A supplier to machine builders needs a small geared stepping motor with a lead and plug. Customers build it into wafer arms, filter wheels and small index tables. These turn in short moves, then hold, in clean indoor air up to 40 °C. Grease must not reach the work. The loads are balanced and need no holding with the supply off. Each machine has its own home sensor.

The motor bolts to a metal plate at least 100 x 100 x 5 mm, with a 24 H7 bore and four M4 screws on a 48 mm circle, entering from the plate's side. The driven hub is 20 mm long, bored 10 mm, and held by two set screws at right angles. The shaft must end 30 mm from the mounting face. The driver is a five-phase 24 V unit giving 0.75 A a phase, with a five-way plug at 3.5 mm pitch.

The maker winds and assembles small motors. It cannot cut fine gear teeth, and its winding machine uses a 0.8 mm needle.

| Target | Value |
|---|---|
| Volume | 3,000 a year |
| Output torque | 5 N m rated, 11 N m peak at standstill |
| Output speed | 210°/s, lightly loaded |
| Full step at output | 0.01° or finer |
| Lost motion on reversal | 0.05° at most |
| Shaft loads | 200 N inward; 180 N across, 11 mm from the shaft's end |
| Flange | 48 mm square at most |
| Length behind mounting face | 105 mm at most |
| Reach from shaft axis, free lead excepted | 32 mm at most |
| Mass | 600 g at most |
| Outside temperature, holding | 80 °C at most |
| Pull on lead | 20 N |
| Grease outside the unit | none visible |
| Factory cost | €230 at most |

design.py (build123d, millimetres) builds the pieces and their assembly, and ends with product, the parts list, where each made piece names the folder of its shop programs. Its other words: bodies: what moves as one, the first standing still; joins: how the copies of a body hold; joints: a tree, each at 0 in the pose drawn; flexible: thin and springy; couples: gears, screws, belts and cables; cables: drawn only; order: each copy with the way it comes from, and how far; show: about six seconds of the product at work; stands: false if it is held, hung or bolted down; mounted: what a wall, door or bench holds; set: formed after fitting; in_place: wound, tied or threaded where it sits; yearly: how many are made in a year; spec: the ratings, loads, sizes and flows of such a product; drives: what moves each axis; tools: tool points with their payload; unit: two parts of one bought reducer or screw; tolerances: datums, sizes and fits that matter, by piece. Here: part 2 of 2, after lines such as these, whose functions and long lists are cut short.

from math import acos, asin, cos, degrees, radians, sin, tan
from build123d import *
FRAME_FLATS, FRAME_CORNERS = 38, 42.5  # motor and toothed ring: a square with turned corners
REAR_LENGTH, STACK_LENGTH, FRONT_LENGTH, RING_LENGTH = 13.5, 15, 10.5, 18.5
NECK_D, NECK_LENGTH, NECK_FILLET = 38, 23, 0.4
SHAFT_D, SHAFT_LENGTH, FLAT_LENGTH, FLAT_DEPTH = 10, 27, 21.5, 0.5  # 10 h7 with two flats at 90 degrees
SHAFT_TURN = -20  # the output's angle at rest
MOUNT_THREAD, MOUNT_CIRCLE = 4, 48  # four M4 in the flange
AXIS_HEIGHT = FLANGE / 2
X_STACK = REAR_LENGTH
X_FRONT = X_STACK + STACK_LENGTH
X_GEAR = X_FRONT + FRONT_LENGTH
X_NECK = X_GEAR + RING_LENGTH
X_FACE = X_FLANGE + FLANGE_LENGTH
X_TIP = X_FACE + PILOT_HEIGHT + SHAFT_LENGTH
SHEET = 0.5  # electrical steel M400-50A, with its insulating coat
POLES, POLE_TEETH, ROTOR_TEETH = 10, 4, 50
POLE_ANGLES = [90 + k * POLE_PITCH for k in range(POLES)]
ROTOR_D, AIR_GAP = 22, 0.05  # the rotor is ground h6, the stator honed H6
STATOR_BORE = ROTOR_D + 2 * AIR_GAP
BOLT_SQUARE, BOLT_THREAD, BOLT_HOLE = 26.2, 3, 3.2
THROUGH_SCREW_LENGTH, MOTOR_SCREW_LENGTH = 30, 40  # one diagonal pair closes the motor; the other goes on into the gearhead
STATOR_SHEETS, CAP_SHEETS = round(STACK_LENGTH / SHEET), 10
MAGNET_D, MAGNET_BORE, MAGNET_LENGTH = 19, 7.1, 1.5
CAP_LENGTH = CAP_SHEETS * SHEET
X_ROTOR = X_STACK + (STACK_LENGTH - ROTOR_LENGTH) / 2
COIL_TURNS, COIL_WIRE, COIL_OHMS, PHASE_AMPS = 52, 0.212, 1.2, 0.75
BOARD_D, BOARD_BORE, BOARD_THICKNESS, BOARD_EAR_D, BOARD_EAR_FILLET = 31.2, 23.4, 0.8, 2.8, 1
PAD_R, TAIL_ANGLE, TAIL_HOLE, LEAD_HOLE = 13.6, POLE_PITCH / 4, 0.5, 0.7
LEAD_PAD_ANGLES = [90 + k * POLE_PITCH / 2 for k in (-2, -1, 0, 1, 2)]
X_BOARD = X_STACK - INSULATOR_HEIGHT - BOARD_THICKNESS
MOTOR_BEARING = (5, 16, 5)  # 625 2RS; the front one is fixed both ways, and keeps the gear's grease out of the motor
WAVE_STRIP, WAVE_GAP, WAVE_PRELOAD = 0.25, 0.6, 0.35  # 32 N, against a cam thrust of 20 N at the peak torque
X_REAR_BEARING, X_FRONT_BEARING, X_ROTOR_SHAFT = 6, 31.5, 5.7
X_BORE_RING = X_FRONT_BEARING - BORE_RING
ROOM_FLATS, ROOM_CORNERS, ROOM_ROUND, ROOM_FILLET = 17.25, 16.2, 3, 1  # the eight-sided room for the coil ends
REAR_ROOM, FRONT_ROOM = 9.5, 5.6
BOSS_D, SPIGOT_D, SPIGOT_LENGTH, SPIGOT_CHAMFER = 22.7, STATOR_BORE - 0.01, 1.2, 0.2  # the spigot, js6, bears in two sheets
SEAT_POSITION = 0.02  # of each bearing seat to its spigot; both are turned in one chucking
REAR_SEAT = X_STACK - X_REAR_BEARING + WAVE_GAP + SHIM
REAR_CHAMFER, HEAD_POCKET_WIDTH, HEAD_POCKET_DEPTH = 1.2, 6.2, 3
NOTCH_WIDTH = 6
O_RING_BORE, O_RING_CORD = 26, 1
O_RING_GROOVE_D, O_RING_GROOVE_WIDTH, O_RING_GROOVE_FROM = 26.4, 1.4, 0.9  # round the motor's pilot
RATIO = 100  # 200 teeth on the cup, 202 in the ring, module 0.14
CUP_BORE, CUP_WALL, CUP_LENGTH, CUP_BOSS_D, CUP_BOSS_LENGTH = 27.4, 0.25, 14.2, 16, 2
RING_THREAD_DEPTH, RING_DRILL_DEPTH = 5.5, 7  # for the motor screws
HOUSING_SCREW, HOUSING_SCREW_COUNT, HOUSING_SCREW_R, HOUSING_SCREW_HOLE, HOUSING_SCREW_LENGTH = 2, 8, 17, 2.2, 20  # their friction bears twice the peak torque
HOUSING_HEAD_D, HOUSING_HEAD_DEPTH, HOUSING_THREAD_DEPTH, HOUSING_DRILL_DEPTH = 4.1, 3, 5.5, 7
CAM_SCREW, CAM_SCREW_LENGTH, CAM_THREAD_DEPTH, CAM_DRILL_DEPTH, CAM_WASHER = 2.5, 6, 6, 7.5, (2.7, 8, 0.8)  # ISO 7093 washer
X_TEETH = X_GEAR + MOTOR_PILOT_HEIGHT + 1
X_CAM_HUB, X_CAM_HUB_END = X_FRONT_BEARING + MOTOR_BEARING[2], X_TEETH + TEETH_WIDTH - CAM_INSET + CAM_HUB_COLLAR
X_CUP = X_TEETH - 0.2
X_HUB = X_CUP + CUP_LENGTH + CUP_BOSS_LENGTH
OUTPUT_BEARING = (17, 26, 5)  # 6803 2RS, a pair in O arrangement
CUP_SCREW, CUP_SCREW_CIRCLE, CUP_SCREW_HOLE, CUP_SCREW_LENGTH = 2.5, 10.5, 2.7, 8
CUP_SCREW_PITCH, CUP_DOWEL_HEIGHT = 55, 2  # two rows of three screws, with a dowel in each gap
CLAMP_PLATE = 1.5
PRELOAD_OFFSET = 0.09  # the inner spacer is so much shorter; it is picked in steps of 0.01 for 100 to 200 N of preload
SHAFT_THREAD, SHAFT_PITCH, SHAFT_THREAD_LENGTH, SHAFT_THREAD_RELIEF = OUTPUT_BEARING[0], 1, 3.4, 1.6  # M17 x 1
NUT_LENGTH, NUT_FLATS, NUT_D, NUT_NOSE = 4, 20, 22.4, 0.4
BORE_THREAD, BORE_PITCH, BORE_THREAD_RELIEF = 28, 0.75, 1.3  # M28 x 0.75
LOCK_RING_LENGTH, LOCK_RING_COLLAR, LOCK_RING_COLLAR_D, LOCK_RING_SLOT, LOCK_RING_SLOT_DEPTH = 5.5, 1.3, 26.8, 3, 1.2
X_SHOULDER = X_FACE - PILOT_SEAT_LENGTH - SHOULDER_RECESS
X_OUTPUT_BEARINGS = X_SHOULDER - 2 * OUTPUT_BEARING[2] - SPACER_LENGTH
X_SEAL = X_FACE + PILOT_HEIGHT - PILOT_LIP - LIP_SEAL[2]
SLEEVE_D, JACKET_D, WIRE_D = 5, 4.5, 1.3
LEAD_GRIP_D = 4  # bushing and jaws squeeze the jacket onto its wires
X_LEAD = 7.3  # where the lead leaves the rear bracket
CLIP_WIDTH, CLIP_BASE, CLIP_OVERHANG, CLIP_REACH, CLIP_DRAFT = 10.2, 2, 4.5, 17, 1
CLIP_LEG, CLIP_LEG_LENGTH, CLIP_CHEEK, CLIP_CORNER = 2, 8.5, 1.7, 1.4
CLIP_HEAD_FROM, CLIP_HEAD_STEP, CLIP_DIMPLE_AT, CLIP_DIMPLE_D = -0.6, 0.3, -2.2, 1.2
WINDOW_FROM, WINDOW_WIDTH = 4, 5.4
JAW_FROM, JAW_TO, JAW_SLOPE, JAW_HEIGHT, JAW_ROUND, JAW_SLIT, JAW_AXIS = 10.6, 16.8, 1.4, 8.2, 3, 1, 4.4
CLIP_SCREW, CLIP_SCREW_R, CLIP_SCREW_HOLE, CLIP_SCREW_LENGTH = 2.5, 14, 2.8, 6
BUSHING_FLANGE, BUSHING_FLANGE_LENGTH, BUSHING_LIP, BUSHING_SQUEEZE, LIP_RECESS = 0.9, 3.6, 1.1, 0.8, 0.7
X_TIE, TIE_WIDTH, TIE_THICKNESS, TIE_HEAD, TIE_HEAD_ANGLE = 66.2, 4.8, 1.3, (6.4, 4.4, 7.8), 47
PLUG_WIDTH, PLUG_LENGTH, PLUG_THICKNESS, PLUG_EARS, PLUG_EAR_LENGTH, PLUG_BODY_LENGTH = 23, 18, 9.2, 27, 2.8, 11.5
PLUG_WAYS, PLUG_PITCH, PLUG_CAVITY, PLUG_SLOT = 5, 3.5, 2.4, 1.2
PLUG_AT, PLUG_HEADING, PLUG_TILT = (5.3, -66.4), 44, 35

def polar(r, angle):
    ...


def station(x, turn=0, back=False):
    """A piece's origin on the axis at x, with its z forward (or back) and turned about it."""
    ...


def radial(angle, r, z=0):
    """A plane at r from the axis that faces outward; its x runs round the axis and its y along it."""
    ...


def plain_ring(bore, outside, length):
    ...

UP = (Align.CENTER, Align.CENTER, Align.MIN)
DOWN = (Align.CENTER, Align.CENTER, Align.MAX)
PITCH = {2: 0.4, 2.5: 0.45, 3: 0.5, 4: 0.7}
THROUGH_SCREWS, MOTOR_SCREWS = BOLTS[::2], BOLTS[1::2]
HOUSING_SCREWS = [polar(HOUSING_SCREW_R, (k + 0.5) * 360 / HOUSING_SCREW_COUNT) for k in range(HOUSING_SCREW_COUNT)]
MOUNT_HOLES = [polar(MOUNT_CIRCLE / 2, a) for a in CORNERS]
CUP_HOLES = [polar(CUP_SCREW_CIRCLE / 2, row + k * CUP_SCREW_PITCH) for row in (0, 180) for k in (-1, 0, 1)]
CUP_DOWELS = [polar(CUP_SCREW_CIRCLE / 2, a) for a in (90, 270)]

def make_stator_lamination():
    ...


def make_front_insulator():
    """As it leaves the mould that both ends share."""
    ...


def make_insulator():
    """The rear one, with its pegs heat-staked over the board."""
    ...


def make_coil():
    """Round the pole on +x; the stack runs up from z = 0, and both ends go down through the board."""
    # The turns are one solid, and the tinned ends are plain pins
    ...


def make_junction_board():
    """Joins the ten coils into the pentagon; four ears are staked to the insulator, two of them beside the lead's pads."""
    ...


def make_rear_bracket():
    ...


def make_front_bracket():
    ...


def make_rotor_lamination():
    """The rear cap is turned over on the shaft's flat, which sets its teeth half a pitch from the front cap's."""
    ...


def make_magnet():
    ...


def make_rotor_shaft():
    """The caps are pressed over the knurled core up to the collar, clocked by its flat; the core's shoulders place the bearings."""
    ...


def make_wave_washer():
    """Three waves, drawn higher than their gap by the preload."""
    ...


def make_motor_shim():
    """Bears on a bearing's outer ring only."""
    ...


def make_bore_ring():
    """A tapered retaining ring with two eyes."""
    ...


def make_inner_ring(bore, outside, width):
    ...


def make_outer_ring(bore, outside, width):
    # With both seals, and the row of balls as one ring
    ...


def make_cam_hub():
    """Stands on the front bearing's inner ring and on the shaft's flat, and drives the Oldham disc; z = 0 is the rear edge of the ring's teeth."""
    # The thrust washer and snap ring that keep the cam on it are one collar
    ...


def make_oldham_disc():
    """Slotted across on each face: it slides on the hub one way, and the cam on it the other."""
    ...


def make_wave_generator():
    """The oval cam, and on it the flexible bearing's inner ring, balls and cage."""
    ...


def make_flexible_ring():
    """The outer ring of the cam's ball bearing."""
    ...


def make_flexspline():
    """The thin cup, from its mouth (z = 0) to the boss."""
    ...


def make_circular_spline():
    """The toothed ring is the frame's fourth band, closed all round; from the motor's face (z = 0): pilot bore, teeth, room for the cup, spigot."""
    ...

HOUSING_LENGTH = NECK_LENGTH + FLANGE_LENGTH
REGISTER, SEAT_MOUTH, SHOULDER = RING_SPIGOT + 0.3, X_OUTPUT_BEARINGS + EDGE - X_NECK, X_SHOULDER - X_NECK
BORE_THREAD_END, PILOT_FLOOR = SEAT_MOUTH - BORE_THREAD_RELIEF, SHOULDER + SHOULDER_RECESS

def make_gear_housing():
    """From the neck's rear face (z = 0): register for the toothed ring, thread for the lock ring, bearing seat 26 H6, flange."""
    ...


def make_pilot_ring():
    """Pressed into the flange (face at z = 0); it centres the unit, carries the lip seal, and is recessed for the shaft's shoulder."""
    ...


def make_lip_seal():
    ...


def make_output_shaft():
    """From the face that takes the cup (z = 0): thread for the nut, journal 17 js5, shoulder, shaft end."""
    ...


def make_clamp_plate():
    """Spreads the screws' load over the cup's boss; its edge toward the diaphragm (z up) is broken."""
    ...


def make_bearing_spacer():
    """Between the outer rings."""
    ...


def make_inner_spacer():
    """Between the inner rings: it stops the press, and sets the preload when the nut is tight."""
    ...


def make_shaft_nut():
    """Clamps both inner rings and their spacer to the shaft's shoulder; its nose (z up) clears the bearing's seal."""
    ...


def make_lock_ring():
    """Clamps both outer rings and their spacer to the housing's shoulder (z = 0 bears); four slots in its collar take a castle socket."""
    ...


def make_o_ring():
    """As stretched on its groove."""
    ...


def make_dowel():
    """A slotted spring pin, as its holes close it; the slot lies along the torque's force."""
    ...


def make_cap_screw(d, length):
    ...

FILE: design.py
def make_pan_screw(length):
    r, head, height = BOLT_THREAD / 2, 2.8, 2.4
    with BuildPart() as screw:
        with BuildSketch(Plane.XZ):
            with BuildLine():
                Polyline((1.6, height), (0, height), (0, -length), (r - 0.35, -length), (r, 0.35 - length), (r, 0), (head, 0), (head, 1))
                RadiusArc((head, 1), (1.6, height), -1.8)
            make_face()
        revolve(axis=Axis.Z)
        with Locations((0, 0, height)), PolarLocations(0, 2, 45, 180):
            Box(3, 0.7, 1.4, align=DOWN, mode=Mode.SUBTRACT)
    return screw.part


# ================================================================ lead
def clip_tunnel(to=CLIP_REACH):
    """The lead's way through the jaws, up to x = to."""
    with BuildPart() as tunnel:
        with BuildSketch(Plane.YZ.offset(JAW_FROM - 0.5)):
            with Locations((0, JAW_AXIS)):
                Circle(LEAD_GRIP_D / 2)
        extrude(amount=to - JAW_FROM + 0.5, taper=-CLIP_DRAFT)
    return tunnel.part


def clip_pocket(to=CLIP_OVERHANG + 1):
    """Between the leg's cheeks, back to x = -to: room for the screw's head, and its hole."""
    with BuildPart() as pocket:
        with BuildSketch(Plane.YZ.offset(-CLIP_LEG)):
            Rectangle(CLIP_WIDTH - 2 * CLIP_CHEEK - 0.4, CLIP_LEG_LENGTH + 1, align=(Align.CENTER, Align.MAX))
        extrude(amount=CLIP_LEG - to)
        with BuildSketch(Plane.YZ.offset(-CLIP_LEG)):
            with Locations((0, CLIP_SCREW_R - FRAME_FLATS / 2)):
                Circle(CLIP_SCREW_HOLE / 2)
        extrude(amount=CLIP_LEG)
    return pocket.part


def clip_recess():
    # In the underside, for the bushing's lip
    with BuildPart() as recess:
        with Locations((REAR_LENGTH - REAR_ROOM / 2, 0)):
            Box(REAR_ROOM + 2 * BUSHING_LIP, NOTCH_WIDTH + 2 * BUSHING_LIP, LIP_RECESS, align=UP)
    return recess.part


def make_lead_clip():
    """Lies on the top flat (z = 0) and hooks over the rear face (x = 0); the lead comes up through the window and leaves between the jaws."""
    half, lean = CLIP_WIDTH / 2, tan(radians(CLIP_DRAFT))
    with BuildPart() as clip:
        with BuildSketch() as plan:
            with Locations((-CLIP_OVERHANG, 0)):
                Rectangle(CLIP_OVERHANG + CLIP_REACH, CLIP_WIDTH, align=(Align.MIN, Align.CENTER))
            chamfer(plan.vertices().group_by(Axis.X)[0], CLIP_CORNER)
        extrude(amount=CLIP_BASE + CLIP_HEAD_STEP, taper=CLIP_DRAFT)
        with Locations((CLIP_HEAD_FROM, 0, CLIP_BASE)):  # the head stands a step above the base
            Box(2 * CLIP_REACH, CLIP_WIDTH, CLIP_HEAD_STEP, align=(Align.MIN, Align.CENTER, Align.MIN), mode=Mode.SUBTRACT)
        with Locations((CLIP_DIMPLE_AT, 0, CLIP_BASE)):
            Cylinder(CLIP_DIMPLE_D / 2, CLIP_HEAD_STEP, align=UP, mode=Mode.SUBTRACT)
        with BuildPart(mode=Mode.PRIVATE) as leg:
            extrude(plan.sketch, -CLIP_LEG_LENGTH, taper=CLIP_DRAFT)
            with BuildSketch(Plane.XZ):
                with BuildLine():
                    Polyline((-CLIP_OVERHANG + 0.1, -1.5), (-CLIP_OVERHANG - 1, 1), (0, 1), (0, 0), (-CLIP_LEG_LENGTH * lean / 2, -CLIP_LEG_LENGTH), (-CLIP_LEG + 0.5, -CLIP_LEG_LENGTH))
                    RadiusArc((-CLIP_LEG + 0.5, -CLIP_LEG_LENGTH), (-CLIP_OVERHANG + 0.1, -1.5), 12)
                make_face()
            extrude(amount=CLIP_WIDTH, both=True, mode=Mode.INTERSECT)
        add(leg.part)
        with BuildPart(mode=Mode.PRIVATE) as jaws:
            with BuildSketch():
                with Locations((JAW_FROM, 0)):
                    Rectangle(JAW_TO - JAW_FROM, CLIP_WIDTH, align=(Align.MIN, Align.CENTER))
            extrude(amount=JAW_HEIGHT, taper=CLIP_DRAFT)
            fillet(jaws.faces().sort_by(Axis.Z)[-1].edges().filter_by(Axis.X), JAW_ROUND)
            with BuildSketch(Plane.XZ):  # the jaws' front slopes back
                Polygon((JAW_TO, CLIP_BASE), (JAW_TO, JAW_HEIGHT), (JAW_TO - JAW_SLOPE, JAW_HEIGHT), align=None)
            extrude(amount=CLIP_WIDTH, both=True, mode=Mode.SUBTRACT)
        add(jaws.part)
        with BuildSketch():  # window
            with Locations((WINDOW_FROM, 0)):
                Rectangle(JAW_FROM - WINDOW_FROM, WINDOW_WIDTH, align=(Align.MIN, Align.CENTER))
        extrude(amount=CLIP_BASE, taper=-CLIP_DRAFT, mode=Mode.SUBTRACT)
        with BuildSketch(Plane.XY.offset(JAW_AXIS)):  # slit
            with Locations(((JAW_FROM + JAW_TO) / 2, 0)):
                Rectangle(JAW_TO - JAW_FROM + 1, JAW_SLIT)
        extrude(amount=JAW_HEIGHT - JAW_AXIS, taper=-CLIP_DRAFT, mode=Mode.SUBTRACT)
        add(clip_recess(), mode=Mode.SUBTRACT)
        add(clip_tunnel(), mode=Mode.SUBTRACT)
        add(clip_pocket(), mode=Mode.SUBTRACT)
    return clip.part


BUSHING_FOOT = ROOM_FLATS - 0.45  # from the axis to the flange that lies inside the wall


def make_lead_bushing():
    """Fills the notch and grips the lead, with a flange inside the wall and a lip outside, under the clip; x runs forward from the notch's floor, z outward."""
    wall, wide = FRAME_FLATS / 2 - BUSHING_FOOT, NOTCH_WIDTH + 2 * BUSHING_LIP
    with BuildPart() as bushing:
        with Locations((REAR_ROOM / 2, 0)):
            Box(REAR_ROOM, NOTCH_WIDTH + BUSHING_SQUEEZE, wall, align=UP)
        with Locations((REAR_ROOM / 2, 0, wall + LIP_RECESS)):
            Box(REAR_ROOM + 2 * BUSHING_LIP, wide, BUSHING_FLANGE, align=DOWN)
        with Locations((ROOM_FILLET, 0)):
            Box(BUSHING_FLANGE_LENGTH, wide, BUSHING_FLANGE, align=(Align.MIN, Align.CENTER, Align.MAX))
        with Locations((X_LEAD - REAR_LENGTH + REAR_ROOM, 0)):
            Cylinder(LEAD_GRIP_D / 2, 10, mode=Mode.SUBTRACT)
    return bushing.part


def tie_loop(grow):
    """Round the neck and over the lead."""
    big, small, apart = NECK_D / 2 + grow, SLEEVE_D / 2 + grow, (NECK_D + SLEEVE_D) / 2
    a = degrees(acos((big - small) / apart))
    with BuildSketch() as loop:
        with BuildLine():
            ThreePointArc(polar(big, 90 + a), (0, -big), polar(big, 90 - a))
            left, right = (Vector(0, apart) + Vector(polar(small, 90 + side * a)) for side in (1, -1))
            Line(polar(big, 90 - a), right)
            ThreePointArc(right, (0, apart + small), left)
            Line(left, polar(big, 90 + a))
        make_face()
    return loop.sketch


def make_cable_tie():
    along, high, wide = TIE_HEAD
    with BuildPart() as tie:
        extrude(tie_loop(TIE_THICKNESS), TIE_WIDTH / 2, both=True)
        head = radial(90 + TIE_HEAD_ANGLE, NECK_D / 2)
        with BuildSketch(head):
            RectangleRounded(along, wide, 1.5)
        extrude(amount=high)
        with BuildSketch(head.offset(high)):  # the pawl's window
            Rectangle(along - 2.6, TIE_WIDTH + 0.4)
        extrude(amount=-1.2, mode=Mode.SUBTRACT)
        with Locations(head.offset(high - 1.2)), Locations((-0.9, 0)):  # the cut tail
            Box(TIE_THICKNESS, TIE_WIDTH, 2, align=UP)
        extrude(tie_loop(0), wide, both=True, mode=Mode.SUBTRACT)
    return tie.part


WAYS = [(k - (PLUG_WAYS - 1) / 2) * PLUG_PITCH for k in range(PLUG_WAYS)]
CONTACT_FROM, CONTACT_TO = 3, PLUG_LENGTH - 1.5


def make_plug_housing():
    """The wires enter at z = 0; the slot in the nose takes the driver's blades."""
    half, nose = PLUG_THICKNESS / 2, PLUG_LENGTH - PLUG_BODY_LENGTH
    with BuildPart() as plug:
        Box(PLUG_WIDTH, PLUG_THICKNESS, PLUG_BODY_LENGTH, align=UP)
        with Locations((0, 0.5)):
            Box(PLUG_EARS, PLUG_THICKNESS - 1, PLUG_EAR_LENGTH, align=UP)
        with BuildSketch(Plane.XY.offset(PLUG_BODY_LENGTH)):
            with Locations((-PLUG_WIDTH / 2 + 2, PLUG_SLOT / 2 + 0.6)):
                Rectangle(PLUG_WIDTH - 2.6, half - PLUG_SLOT / 2 - 1.2, align=Align.MIN)
            with Locations((-PLUG_WIDTH / 2 + 2, -half)):
                Rectangle(PLUG_WIDTH - 2, half - PLUG_SLOT / 2 + 0.6, align=Align.MIN)
        extrude(amount=nose)
        with Locations((0, half - 1.4, PLUG_BODY_LENGTH + 2)):  # detent pip
            Sphere(1.2)
        with Locations([(x, 0.6) for x in WAYS]):
            Box(PLUG_CAVITY, PLUG_CAVITY, CONTACT_TO, align=UP, mode=Mode.SUBTRACT)
    return plug.part


def make_contact():
    """Crimp barrel and fork."""
    with BuildPart() as contact:
        Cylinder(1, 4, align=UP)
        with Locations((0, 0, 4)):
            Box(PLUG_CAVITY, PLUG_CAVITY, CONTACT_TO - CONTACT_FROM - 4, align=UP)
        with Locations((0, 0, PLUG_BODY_LENGTH - CONTACT_FROM)):
            Box(PLUG_CAVITY, PLUG_SLOT - 0.2, PLUG_LENGTH, align=UP, mode=Mode.SUBTRACT)
        Cylinder(WIRE_D / 2 + 0.02, 3.5, align=UP, mode=Mode.SUBTRACT)
    return contact.part


PLUG_ACROSS = Vector(*polar(cos(radians(PLUG_TILT)), PLUG_HEADING), sin(radians(PLUG_TILT)))
PLUG_HEIGHT = PLUG_EARS / 2 * sin(radians(PLUG_TILT)) + (PLUG_THICKNESS / 2 - 1) * cos(radians(PLUG_TILT))
PLUG_PLANE = Plane((*PLUG_AT, PLUG_HEIGHT), x_dir=PLUG_ACROSS, z_dir=(*polar(1, PLUG_HEADING - 90), 0))

# The lead's course: up through the clip in its bare jacket, then in a sleeve along the top, under the tie, and in a loop down to the floor.
TOP = AXIS_HEIGHT + FRAME_FLATS / 2
JACKET_COURSE = [(X_LEAD, 0, TOP - 2.5), (X_LEAD, 0, TOP + 0.6), (X_LEAD + 1.1, 0, TOP + 3.3), (JAW_FROM + 0.5, 0, TOP + JAW_AXIS), (JAW_TO, 0, TOP + JAW_AXIS)]
SLEEVE_COURSE = [
    JACKET_COURSE[-1], (22, 0.4, 44.4), (28, 1, 43.6), (39, 1.4, 43.1), (51, 1.4, 43.1), (58, 0.7, 43.1), (X_TIE - 2.5, 0, TOP + SLEEVE_D / 2), (X_TIE + 2.5, 0, TOP + SLEEVE_D / 2),
    (74, 2, 45.5), (78, 5, 49.5), (81.5, 10.5, 53), (83.5, 19.5, 54), (86.5, 32.5, 52), (90, 47, 45), (92, 57, 34), (88, 57.5, 22), (83, 52, 14), (74.5, 45, 8),
    (63, 39, 4), (53.5, 32.5, 2.6), (45, 25, 2.6), (38.5, 18, 2.6)]
# Each wire from beside the motor to the plug, in the order of the plug's ways: colour, place in the row under the motor, course
WIRES = [
    ("blue", 1, [(5, -26, 3), (-0.5, -34, 5), (-6.5, -41.5, 5.5), (-10, -52, 5), (-8, -60.5, 5)]),
    ("red", 2, [(4.5, -26.5, 1.5), (-0.5, -33.5, 3.2), (-4.5, -40, 4.5), (-7, -48.5, 5.5), (-5, -58.5, 6.5)]),
    ("orange", -2, [(0.8, -26.5, 1.2), (-1.8, -33.5, 1.6), (-2.5, -41, 2.6), (-3.2, -51, 5.5), (-0.8, -59.5, 8)]),
    ("green", -1, [(2.2, -27.2, 1.3), (-0.4, -33.5, 1.8), (-2.9, -40.5, 4.2), (-5, -50.5, 7.5), (-2, -60, 11.5)]),
    ("black", 0, [(3.4, -27.5, 0.7), (0.8, -34, 0.8), (-1.4, -41, 1.4), (-4.2, -50.5, 4.5), (0.3, -58, 11)])]
COLOURS = {"blue": "#3f6fb5", "red": "#d8305a", "orange": "#f09a5c", "green": "#a9cf8a", "black": "#3a3538"}


def wire_course(way):
    """From the wire's pad on the board, through the sleeve and under the motor, into its contact."""
    _, row, free = WIRES[way]
    y, z = polar(PAD_R, LEAD_PAD_ANGLES[way])
    z += AXIS_HEIGHT
    course = [(X_BOARD, y, z), (X_BOARD - 1.6, y * 0.95, z + 0.3), (X_LEAD - 1.2, y * 0.6, (z + TOP - 4) / 2 + 0.3)]
    points = [Vector(p) for p in JACKET_COURSE + SLEEVE_COURSE[1:]]
    across = Vector(0, 1, 0)
    for k, point in enumerate(points):  # the five lie in a ring inside the sleeve
        ahead = (points[min(k + 1, len(points) - 1)] - points[max(k - 1, 0)]).normalized()
        across = (across - ahead * across.dot(ahead)).normalized()
        u, v = polar(0.9 * WIRE_D, 90 + 72 * (way - 2))
        course.append(tuple(point + across * u + ahead.cross(across) * v))
    for x, y, z in ((31.5, 10.5, 1.2), (20, -2.5, 0.8), (8.4, -17.2, 1.1)):  # side by side under the motor
        course.append((x + 0.8 * WIRE_D * row, y - 0.65 * WIRE_D * row, z))
    entry = [tuple(PLUG_PLANE.from_local_coords((WAYS[way], 0.6, z))) for z in (-1.5, CONTACT_FROM + 2)]
    return course + free + entry


def through(course):
    return [["frame", [round(v, 2) for v in point]] for point in course]


def copies(name, count):
    return [f"{name}-{k + 1}" for k in range(count)]


def tapped(d, places, z0, z1):
    return [{"male": False, "d": d, "pitch": PITCH[d], "from": [x, y, z0], "to": [x, y, z1]} for x, y in places]


def fine_thread(male, d, pitch, z0, z1):
    return [{"male": male, "d": d, "pitch": pitch, "from": [0, 0, z0], "to": [0, 0, z1]}]


if __name__ == "__main__":
    stator_sheet, rotor_sheet, coil = make_stator_lamination(), make_rotor_lamination(), make_coil()
    motor_inner, motor_outer = make_inner_ring(*MOTOR_BEARING), make_outer_ring(*MOTOR_BEARING)
    output_inner, output_outer = make_inner_ring(*OUTPUT_BEARING), make_outer_ring(*OUTPUT_BEARING)
    through_screw, motor_screw = make_pan_screw(THROUGH_SCREW_LENGTH), make_cap_screw(BOLT_THREAD, MOTOR_SCREW_LENGTH)
    housing_screw, cup_screw = make_cap_screw(HOUSING_SCREW, HOUSING_SCREW_LENGTH), make_cap_screw(CUP_SCREW, CUP_SCREW_LENGTH)
    shim, dowel, contact = make_motor_shim(), make_dowel(), make_contact()
    x_magnet = X_ROTOR + CAP_LENGTH
    x_plate = X_CUP + CUP_LENGTH - CUP_WALL - CLAMP_PLATE
    motor_bearings = (X_REAR_BEARING, X_FRONT_BEARING)
    outer_rings = (X_OUTPUT_BEARINGS, X_SHOULDER - OUTPUT_BEARING[2])
    inner_rings = (outer_rings[0] + PRELOAD_OFFSET / 2, outer_rings[1] - PRELOAD_OFFSET / 2)
    assembly = Compound(children=[
        station(X_NECK) * make_gear_housing(),  # Gear housing-1
        station(X_FRONT) * make_front_bracket(),  # Front bracket-1
        station(X_STACK, back=True) * make_rear_bracket(),  # Rear bracket-1
        *[station(X_STACK + k * SHEET) * stator_sheet for k in range(STATOR_SHEETS)],  # Stator lamination
        station(X_STACK, back=True) * make_insulator(),  # Insulator-1
        station(X_FRONT) * make_front_insulator(),  # Front insulator-1
        *[station(X_STACK, a) * coil for a in POLE_ANGLES],  # Coil
        station(X_BOARD + BOARD_THICKNESS, back=True) * make_junction_board(),  # Junction board-1
        *[station(HEAD_POCKET_DEPTH, back=True) * Pos(-x, y) * through_screw for x, y in THROUGH_SCREWS],  # Through screw
        *[station(HEAD_POCKET_DEPTH, back=True) * Pos(-x, y) * motor_screw for x, y in MOTOR_SCREWS],  # Motor screw
        station(X_ROTOR_SHAFT) * make_rotor_shaft(),  # Rotor shaft-1
        *[station(x_magnet - k * SHEET, back=True) * rotor_sheet for k in range(CAP_SHEETS)],  # Rotor lamination
        station(x_magnet) * make_magnet(),  # Magnet-1
        *[station(x_magnet + MAGNET_LENGTH + k * SHEET) * rotor_sheet for k in range(CAP_SHEETS)],  # Rotor lamination
        *[station(x) * motor_inner for x in motor_bearings],  # Motor bearing inner
        *[station(x) * motor_outer for x in motor_bearings],  # Motor bearing outer
        station(X_REAR_BEARING - WAVE_GAP - WAVE_PRELOAD / 2) * make_wave_washer(),  # Wave washer-1
        *[station(x) * shim for x in (X_FRONT_BEARING + MOTOR_BEARING[2], X_STACK - REAR_SEAT)],  # Motor shim
        station(X_BORE_RING) * make_bore_ring(),  # Bore ring-1
        station(X_GEAR + O_RING_GROOVE_FROM + O_RING_GROOVE_WIDTH / 2) * make_o_ring(),  # O-ring-1
        station(X_TEETH) * make_cam_hub(),  # Cam hub-1
        station(X_TEETH) * make_oldham_disc(),  # Oldham disc-1
        station(X_TEETH) * make_wave_generator(),  # Wave generator-1
        station(X_TEETH) * make_flexible_ring(),  # Flexible bearing ring-1
        station(X_CAM_HUB_END) * plain_ring(*CAM_WASHER),  # Cam washer-1
        station(X_CAM_HUB_END + CAM_WASHER[2]) * make_cap_screw(CAM_SCREW, CAM_SCREW_LENGTH),  # Cam screw-1
        station(X_GEAR) * make_circular_spline(),  # Circular spline-1
        *[station(X_GEAR + HOUSING_HEAD_DEPTH, back=True) * Pos(*at) * housing_screw for at in HOUSING_SCREWS],  # Housing screw
        *[station(X_HUB - CUP_DOWEL_HEIGHT, SHAFT_TURN) * Pos(*at) * dowel for at in CUP_DOWELS],  # Dowel
        station(X_CUP, SHAFT_TURN) * make_flexspline(),  # Flexspline-1
        station(x_plate, SHAFT_TURN) * make_clamp_plate(),  # Clamp plate-1
        *[station(x_plate, -SHAFT_TURN, back=True) * Pos(*at) * cup_screw for at in CUP_HOLES],  # Cup screw
        station(X_HUB, SHAFT_TURN) * make_output_shaft(),  # Output shaft-1
        *[station(x) * output_inner for x in inner_rings],  # Output bearing inner
        *[station(x) * output_outer for x in outer_rings],  # Output bearing outer
        station(outer_rings[0] + OUTPUT_BEARING[2]) * make_bearing_spacer(),  # Bearing spacer-1
        station(inner_rings[0] + OUTPUT_BEARING[2]) * make_inner_spacer(),  # Inner spacer-1
        station(inner_rings[0] - NUT_LENGTH) * make_shaft_nut(),  # Shaft nut-1
        station(X_OUTPUT_BEARINGS, back=True) * make_lock_ring(),  # Lock ring-1
        station(X_FACE) * make_pilot_ring(),  # Pilot ring-1
        station(X_SEAL) * make_lip_seal(),  # Lip seal-1
        Pos(REAR_LENGTH - REAR_ROOM, 0, AXIS_HEIGHT + BUSHING_FOOT) * make_lead_bushing(),  # Lead bushing-1
        Pos(0, 0, TOP) * make_lead_clip(),  # Lead clip-1
        station(-CLIP_LEG, back=True) * Pos(0, CLIP_SCREW_R) * make_cap_screw(CLIP_SCREW, CLIP_SCREW_LENGTH),  # Clip screw-1
        station(X_TIE) * make_cable_tie(),  # Cable tie-1
        PLUG_PLANE.location * make_plug_housing(),  # Plug housing-1
        *[PLUG_PLANE.location * Pos(x, 0.6, CONTACT_FROM) * contact for x in WAYS],  # Contact
    ])

FORWARD, BACK = [1, 0, 0], [-1, 0, 0]
BLACK, GEAR_SET = "#302c36 paint", "strain wave reducer, component set, size 11, 100:1, with Oldham coupling; ring outline, hub and boss to order"
PLUG = "five-way crimp plug, 3.5 mm pitch, 3 A"
STATOR, CAPS, COILS = copies("Stator lamination", STATOR_SHEETS), copies("Rotor lamination", 2 * CAP_SHEETS), copies("Coil", POLES)
REAR_CAP, FRONT_CAP = CAPS[:CAP_SHEETS], CAPS[CAP_SHEETS:]  # each from the magnet outward
CUP_SCREWS, DOWELS = copies("Cup screw", len(CUP_HOLES)), copies("Dowel", len(CUP_DOWELS))
GENERATOR = ["Cam hub-1", "Oldham disc-1", "Wave generator-1"]

product = {
    "name": "Five-phase stepping motor with strain-wave gearhead",
    "yearly": 3000,
    "pieces": {
        "Gear housing": {"folder": "gear_housing", "material": "aluminium 6061-T6", "finish": BLACK,
                         "threads": tapped(MOUNT_THREAD, MOUNT_HOLES, HOUSING_LENGTH, NECK_LENGTH) + fine_thread(False, BORE_THREAD, BORE_PITCH, REGISTER, BORE_THREAD_END)},
        "Front bracket": {"folder": "front_bracket", "material": "aluminium A380", "finish": BLACK},
        "Rear bracket": {"folder": "rear_bracket", "material": "aluminium A380", "finish": BLACK},
        # Both kinds of sheet are honed, ground and painted as stacks, not one by one
        "Stator lamination": {"folder": "stator_lamination", "material": "electrical steel M400-50A", "finish": BLACK},
        "Rotor lamination": {"folder": "rotor_lamination", "material": "electrical steel M400-50A", "finish": "steel"},
        "Insulator": {"folder": "insulator", "material": "PA6", "finish": "#eee8d8 plastic", "set": True},
        "Front insulator": {"folder": "front_insulator", "material": "PA6", "finish": "#eee8d8 plastic"},
        "Junction board": {"folder": "junction_board", "material": "FR4", "finish": "green plastic"},
        "Rotor shaft": {"folder": "rotor_shaft", "material": "stainless steel 303", "finish": "stainless steel"},
        "Output shaft": {"folder": "output_shaft", "material": "alloy steel 42CrMo4", "finish": "steel",
                         "threads": fine_thread(True, SHAFT_THREAD, SHAFT_PITCH, 0, SHAFT_THREAD_LENGTH)},
        "Clamp plate": {"folder": "clamp_plate", "material": "steel C45", "finish": "blackened steel"},
        "Bearing spacer": {"folder": "bearing_spacer", "material": "steel C45", "finish": "steel"},
        "Inner spacer": {"folder": "inner_spacer", "material": "steel C45", "finish": "steel"},
        "Shaft nut": {"folder": "shaft_nut", "material": "steel C45", "finish": "blackened steel", "threads": fine_thread(False, SHAFT_THREAD, SHAFT_PITCH, 0, NUT_LENGTH)},
        "Lock ring": {"folder": "lock_ring", "material": "steel C45", "finish": "blackened steel",
                      "threads": fine_thread(True, BORE_THREAD, BORE_PITCH, 0, LOCK_RING_LENGTH - LOCK_RING_COLLAR)},
        "Pilot ring": {"folder": "pilot_ring", "material": "stainless steel 303", "finish": "stainless steel"},
        "Lead clip": {"folder": "lead_clip", "material": "PA6", "finish": "#f4502f plastic"},
        "Lead bushing": {"folder": "lead_bushing", "material": "rubber NBR", "finish": "black rubber"},
        "Coil": {"bought": f"enamelled copper wire {COIL_WIRE} mm, {COIL_TURNS} turns, {COIL_OHMS} ohm, {PHASE_AMPS} A", "material": "copper", "finish": "copper", "grams": 0.8},
        "Magnet": {"bought": f"NdFeB ring magnet {MAGNET_D} x {MAGNET_BORE} x {MAGNET_LENGTH}, N35SH", "material": "steel", "finish": "nickel", "grams": 2.7},
        "Motor bearing inner": {"bought": "BEARING 625"},
        "Motor bearing outer": {"bought": "BEARING 625"},
        "Output bearing inner": {"bought": "BEARING 6803"},
        "Output bearing outer": {"bought": "BEARING 6803"},
        "Wave washer": {"bought": "wave washer for bearings 15.5 x 12 x 0.25, 32 N", "material": "spring steel", "finish": "blackened steel", "flexible": True, "grams": 0.15},
        "Motor shim": {"bought": "shim washer 15.5 x 12 x 0.3", "material": "spring steel", "finish": "steel", "grams": 0.2},
        "Cam hub": {"bought": GEAR_SET, "material": "steel", "finish": "steel", "grams": 4.6},
        "Oldham disc": {"bought": GEAR_SET, "material": "steel", "finish": "blackened steel", "grams": 2},
        "Wave generator": {"bought": GEAR_SET, "material": "steel", "finish": "steel", "grams": 12},
        "Flexible bearing ring": {"bought": GEAR_SET, "material": "steel", "finish": "steel", "grams": 1.6},
        "Flexspline": {"bought": GEAR_SET, "material": "steel", "finish": "steel", "grams": 6.5},
        # A film of flange sealant on its front face keeps the grease in; it is no piece here
        "Circular spline": {"bought": GEAR_SET, "material": "ductile iron", "finish": BLACK, "grams": 80,
                            "threads": tapped(BOLT_THREAD, MOTOR_SCREWS, 0, RING_THREAD_DEPTH)},
        "Bore ring": {"bought": "retaining ring DIN 472 16 x 1", "material": "spring steel", "finish": "blackened steel", "flexible": True, "grams": 0.6},
        "Cam washer": {"bought": "washer ISO 7093 2.7 x 8 x 0.8", "material": "steel", "finish": "zinc steel", "grams": 0.3},
        "Lip seal": {"bought": "shaft lip seal 10 x 17 x 3, NBR", "material": "rubber NBR", "finish": "black rubber", "grams": 0.9},
        "O-ring": {"bought": f"ORING {O_RING_BORE}x{O_RING_CORD}", "material": "rubber NBR"},
        "Dowel": {"bought": "spring pin ISO 8752 2 x 8", "material": "spring steel", "finish": "blackened steel", "grams": 0.12},
        "Through screw": {"bought": "ISO7045 M3x30", "finish": "zinc steel"},
        "Motor screw": {"bought": "ISO4762 M3x40"},
        "Housing screw": {"bought": "ISO4762 M2x20"},
        "Cam screw": {"bought": "ISO4762 M2.5x6"},
        "Cup screw": {"bought": "ISO4762 M2.5x8"},
        "Clip screw": {"bought": "ISO4762 M2.5x6"},
        "Cable tie": {"bought": "cable tie 4.8 x 160, natural nylon", "material": "PA6", "finish": "#e6d8c0 plastic", "flexible": True, "grams": 1.1},
        # The contacts are crimped on, and latch in their cavities by lances that are left out
        "Plug housing": {"bought": PLUG, "material": "PA6", "finish": "#2fd6bb plastic", "grams": 3.5},
        "Contact": {"bought": PLUG, "material": "phosphor bronze", "finish": "tin", "grams": 0.2},
    },
    "bodies": {
        "frame": ["Gear housing-1"],
        "output": ["Output shaft-1", "Flexspline-1", "Flexible bearing ring-1", "Clamp plate-1", "Inner spacer-1", "Shaft nut-1",
                   *CUP_SCREWS, *DOWELS, *copies("Output bearing inner", 2)],
        "rotor": ["Rotor shaft-1", "Magnet-1", *GENERATOR, "Cam washer-1", "Cam screw-1", *CAPS, *copies("Motor bearing inner", 2)],
    },

    "joins": [
        *[[a, b, "glue"] for a, b in zip(STATOR, STATOR[1:])],  # bonding varnish
        ["Insulator-1", STATOR[0], "glue"], ["Front insulator-1", STATOR[-1], "glue"],  # impregnating varnish
        ["Insulator-1", "Junction board-1", "stake"],
        *[[c, "Insulator-1", "tie"] for c in COILS],
        *[[c, "Junction board-1", "solder"] for c in COILS],
        *[[a, b, "press"] for cap in (REAR_CAP, FRONT_CAP) for a, b in zip(cap, cap[1:])],  # interlocked in the die
        *[[sheet, "Rotor shaft-1", "press"] for sheet in REAR_CAP[:-1] + FRONT_CAP],  # the sheet at the collar lies over the relief
        ["Magnet-1", REAR_CAP[0], "glue"], ["Magnet-1", FRONT_CAP[0], "glue"],
        *[[ring, "Rotor shaft-1", "press"] for ring in copies("Motor bearing inner", 2)],
        *[[ring, "Output shaft-1", "press"] for ring in copies("Output bearing inner", 2)],
        # The spring pins are 2.3 across when free, and are shut in at both ends
        *[[pin, piece, "press"] for pin in DOWELS for piece in ("Output shaft-1", "Flexspline-1")],
        ["Pilot ring-1", "Gear housing-1", "press"], ["Lip seal-1", "Pilot ring-1", "press"],
        ["Bore ring-1", "Front bracket-1", "snap"],
        ["Cable tie-1", "Gear housing-1", "tie"],
    ],
    "tolerances": {
        # Spigots, bearing seats and both rings of teeth set the air gap
        **{name: {"features": [{"at": [0, 0, -SPIGOT_LENGTH / 2], "d": SPIGOT_D, "size": "js6"},
                               {"at": [0, MOTOR_BEARING[1] / 2, MOTOR_BEARING[2]], "size": "H6", "position": SEAT_POSITION}]}
           for name in ("Front bracket", "Rear bracket")},
        "Stator lamination": {"features": [{"at": [0, 0, SHEET / 2], "d": STATOR_BORE, "size": "H6"}]},
        "Rotor lamination": {"features": [{"at": [0, 0, SHEET / 2], "d": ROTOR_D, "size": "h6"}]},
    },
    "joints": [
        {"name": "output", "type": "hinge", "on": "frame", "moves": "output", "at": [X_FACE, 0, AXIS_HEIGHT], "axis": FORWARD},
        {"name": "rotor", "type": "hinge", "on": "frame", "moves": "rotor", "at": [X_FRONT, 0, AXIS_HEIGHT], "axis": FORWARD},
    ],
    "couples": [{"follows": "rotor", "drive": "output", "ratio": -RATIO, "between": ["Wave generator-1", "Flexspline-1"], "unit": True}],
    # The motor holds about 0.137 N m; the ratio and an efficiency of 0.8 make that the peak. The gear set is rated 5 N m.
    # Top speed, 3,500 r/min at the rotor, is reached under light load; the rated torque lasts to about half of it.
    "drives": [{"joint": "output", "by": [STATOR[0], "Magnet-1"], "rated": 5, "peak": 11, "speed": 210, "brake": False}],
    "tools": [{"on": "Output shaft-1", "at": [X_TIP - FLAT_LENGTH / 2, 0, AXIS_HEIGHT], "payload_kg": 18}],  # the load across the shaft
    # Supply: an outside five-phase chopper on 24 V, 0.75 A a phase; its stop button cuts that supply.
    # The motor is the only load: no brake, encoder, sensor or fan. Five AWG 26 wires (2.2 A) run from the plug's ways
    # 1 to 5 (blue, red, orange, green, black) to the pentagon's corners on the junction board, in one jacket.
    "cables": [
        {"d": JACKET_D, "finish": "#9a8fa0 rubber", "through": through(JACKET_COURSE)},
        {"d": SLEEVE_D, "finish": "#4d4650 rubber", "through": through(SLEEVE_COURSE)},
        *[{"d": WIRE_D, "finish": f"{COLOURS[wire[0]]} plastic", "through": through(wire_course(way))} for way, wire in enumerate(WIRES)],
    ],
    "order": [
        {"put": ["Front bracket-1"]},
        {"put": ["Motor shim-1"], "from": BACK, "travel": 15},
        {"put": ["Motor bearing inner-2", "Motor bearing outer-2"], "from": BACK, "travel": 15},
        {"put": ["Bore ring-1"], "from": BACK, "travel": 10},
        {"group": "rotor", "steps": [
            {"put": ["Rotor shaft-1"]},
            {"group": "rear cap", "steps": [{"put": [REAR_CAP[0]]}, *[{"put": [sheet], "from": BACK, "travel": 3} for sheet in REAR_CAP[1:]]]},
            {"put": ["@rear cap"], "from": FORWARD, "travel": 40},
            {"put": ["Magnet-1"], "from": FORWARD, "travel": 35},
            {"group": "front cap", "steps": [{"put": [FRONT_CAP[0]]}, *[{"put": [sheet], "from": FORWARD, "travel": 3} for sheet in FRONT_CAP[1:]]]},
            {"put": ["@front cap"], "from": FORWARD, "travel": 35},  # then the teeth are ground true to the journals
            {"put": ["Motor bearing inner-1", "Motor bearing outer-1"], "from": BACK, "travel": 10}]},
        {"put": ["@rotor"], "from": BACK, "travel": 35},  # a sleeve through the shaft hole backs the front bearing's inner ring
        {"group": "stator", "steps": [
            {"put": [STATOR[0]]},
            *[{"put": [sheet], "from": FORWARD, "travel": 5} for sheet in STATOR[1:]],  # then the bonded stack is honed and painted
            {"put": ["Insulator-1"], "from": BACK, "travel": 12},
            {"put": ["Front insulator-1"], "from": FORWARD, "travel": 12},
            {"put": COILS, "in_place": "wound"},
            {"put": ["Junction board-1"], "from": BACK, "travel": 6}]},
        {"put": ["@stator"], "from": BACK, "travel": 35},
        # The wires are soldered on first, drawn through bushing and clip here, and crimped last; the order lists no wires
        {"group": "rear", "steps": [
            {"put": ["Rear bracket-1"]},
            {"put": ["Motor shim-2"], "from": FORWARD, "travel": 14},
            {"put": ["Wave washer-1"], "from": FORWARD, "travel": 14},
            {"put": ["Lead bushing-1"], "from": FORWARD, "travel": 14}]},
        {"put": ["@rear"], "from": BACK, "travel": 18},
        {"put": copies("Through screw", len(THROUGH_SCREWS)), "from": BACK, "travel": 35},
        {"put": ["Lead clip-1"], "from": [0, 0, 1], "travel": 14},
        {"put": ["Clip screw-1"], "from": BACK, "travel": 12},
        {"put": ["O-ring-1"], "from": FORWARD, "travel": 14},
        {"put": [*GENERATOR, "Flexible bearing ring-1"], "from": FORWARD, "travel": 18},
        {"put": ["Cam washer-1"], "from": FORWARD, "travel": 5},
        {"put": ["Cam screw-1"], "from": FORWARD, "travel": 10},
        {"group": "gearhead", "steps": [
            {"put": ["Gear housing-1"]},
            {"group": "spindle", "steps": [
                {"put": ["Output shaft-1"]},
                {"put": DOWELS, "from": BACK, "travel": 9},
                {"put": ["Output bearing inner-2", "Output bearing outer-2"], "from": BACK, "travel": 32},
                {"put": ["Inner spacer-1"], "from": BACK, "travel": 28},
                {"put": ["Bearing spacer-1"], "from": BACK, "travel": 28},
                {"put": ["Output bearing inner-1", "Output bearing outer-1"], "from": BACK, "travel": 16},
                {"put": ["Shaft nut-1"], "from": BACK, "travel": 10}]},
            {"put": ["@spindle"], "from": BACK, "travel": 68},
            {"put": ["Lock ring-1"], "from": BACK, "travel": 12},
            {"group": "pilot", "steps": [{"put": ["Pilot ring-1"]}, {"put": ["Lip seal-1"], "from": BACK, "travel": 8}]},
            {"put": ["@pilot"], "from": FORWARD, "travel": 36},
            {"put": ["Flexspline-1"], "from": BACK, "travel": 16},
            {"put": ["Clamp plate-1"], "from": BACK, "travel": 18},
            *[{"put": [screw], "from": BACK, "travel": 24} for screw in CUP_SCREWS],
            {"put": ["Circular spline-1"], "from": BACK, "travel": 20},
            {"put": copies("Housing screw", HOUSING_SCREW_COUNT), "from": BACK, "travel": 26}]},
        {"put": ["@gearhead"], "from": FORWARD, "travel": 16},
        {"put": copies("Motor screw", len(MOTOR_SCREWS)), "from": BACK, "travel": 45},
        {"put": ["Cable tie-1"], "in_place": "tied"},
        {"group": "plug", "steps": [
            {"put": ["Plug housing-1"]},
            {"put": copies("Contact", PLUG_WAYS), "from": list(-PLUG_PLANE.z_dir), "travel": 20}]},
        {"put": ["@plug"], "from": [0, 0, 1], "travel": 30},
    ],
    "show": [{"move": {"output": 90}, "seconds": 1}, {"move": {"output": 180}, "seconds": 1},
             {"move": {"output": -180}, "seconds": 2.5, "steady": True}, {"move": {"output": 0}, "seconds": 1.5}],
    "stands": False,
    "mounted": ["Gear housing-1"],
    "spec": {
        "grams": 470,
        "volts": 24,
        "mates": [["Gear housing-1", "PCD 48"], ["Gear housing-1", "M4"]],
        "loads": [{"on": "Output shaft-1", "newtons": 200, "way": BACK, "at": [X_TIP, 0, AXIS_HEIGHT]},
                  {"on": "Output shaft-1", "newtons": 180, "way": [0, 0, -1], "at": [X_TIP - FLAT_LENGTH / 2, 0, AXIS_HEIGHT]},
                  {"joint": "output", "newton_metres": 5}],
    },
}
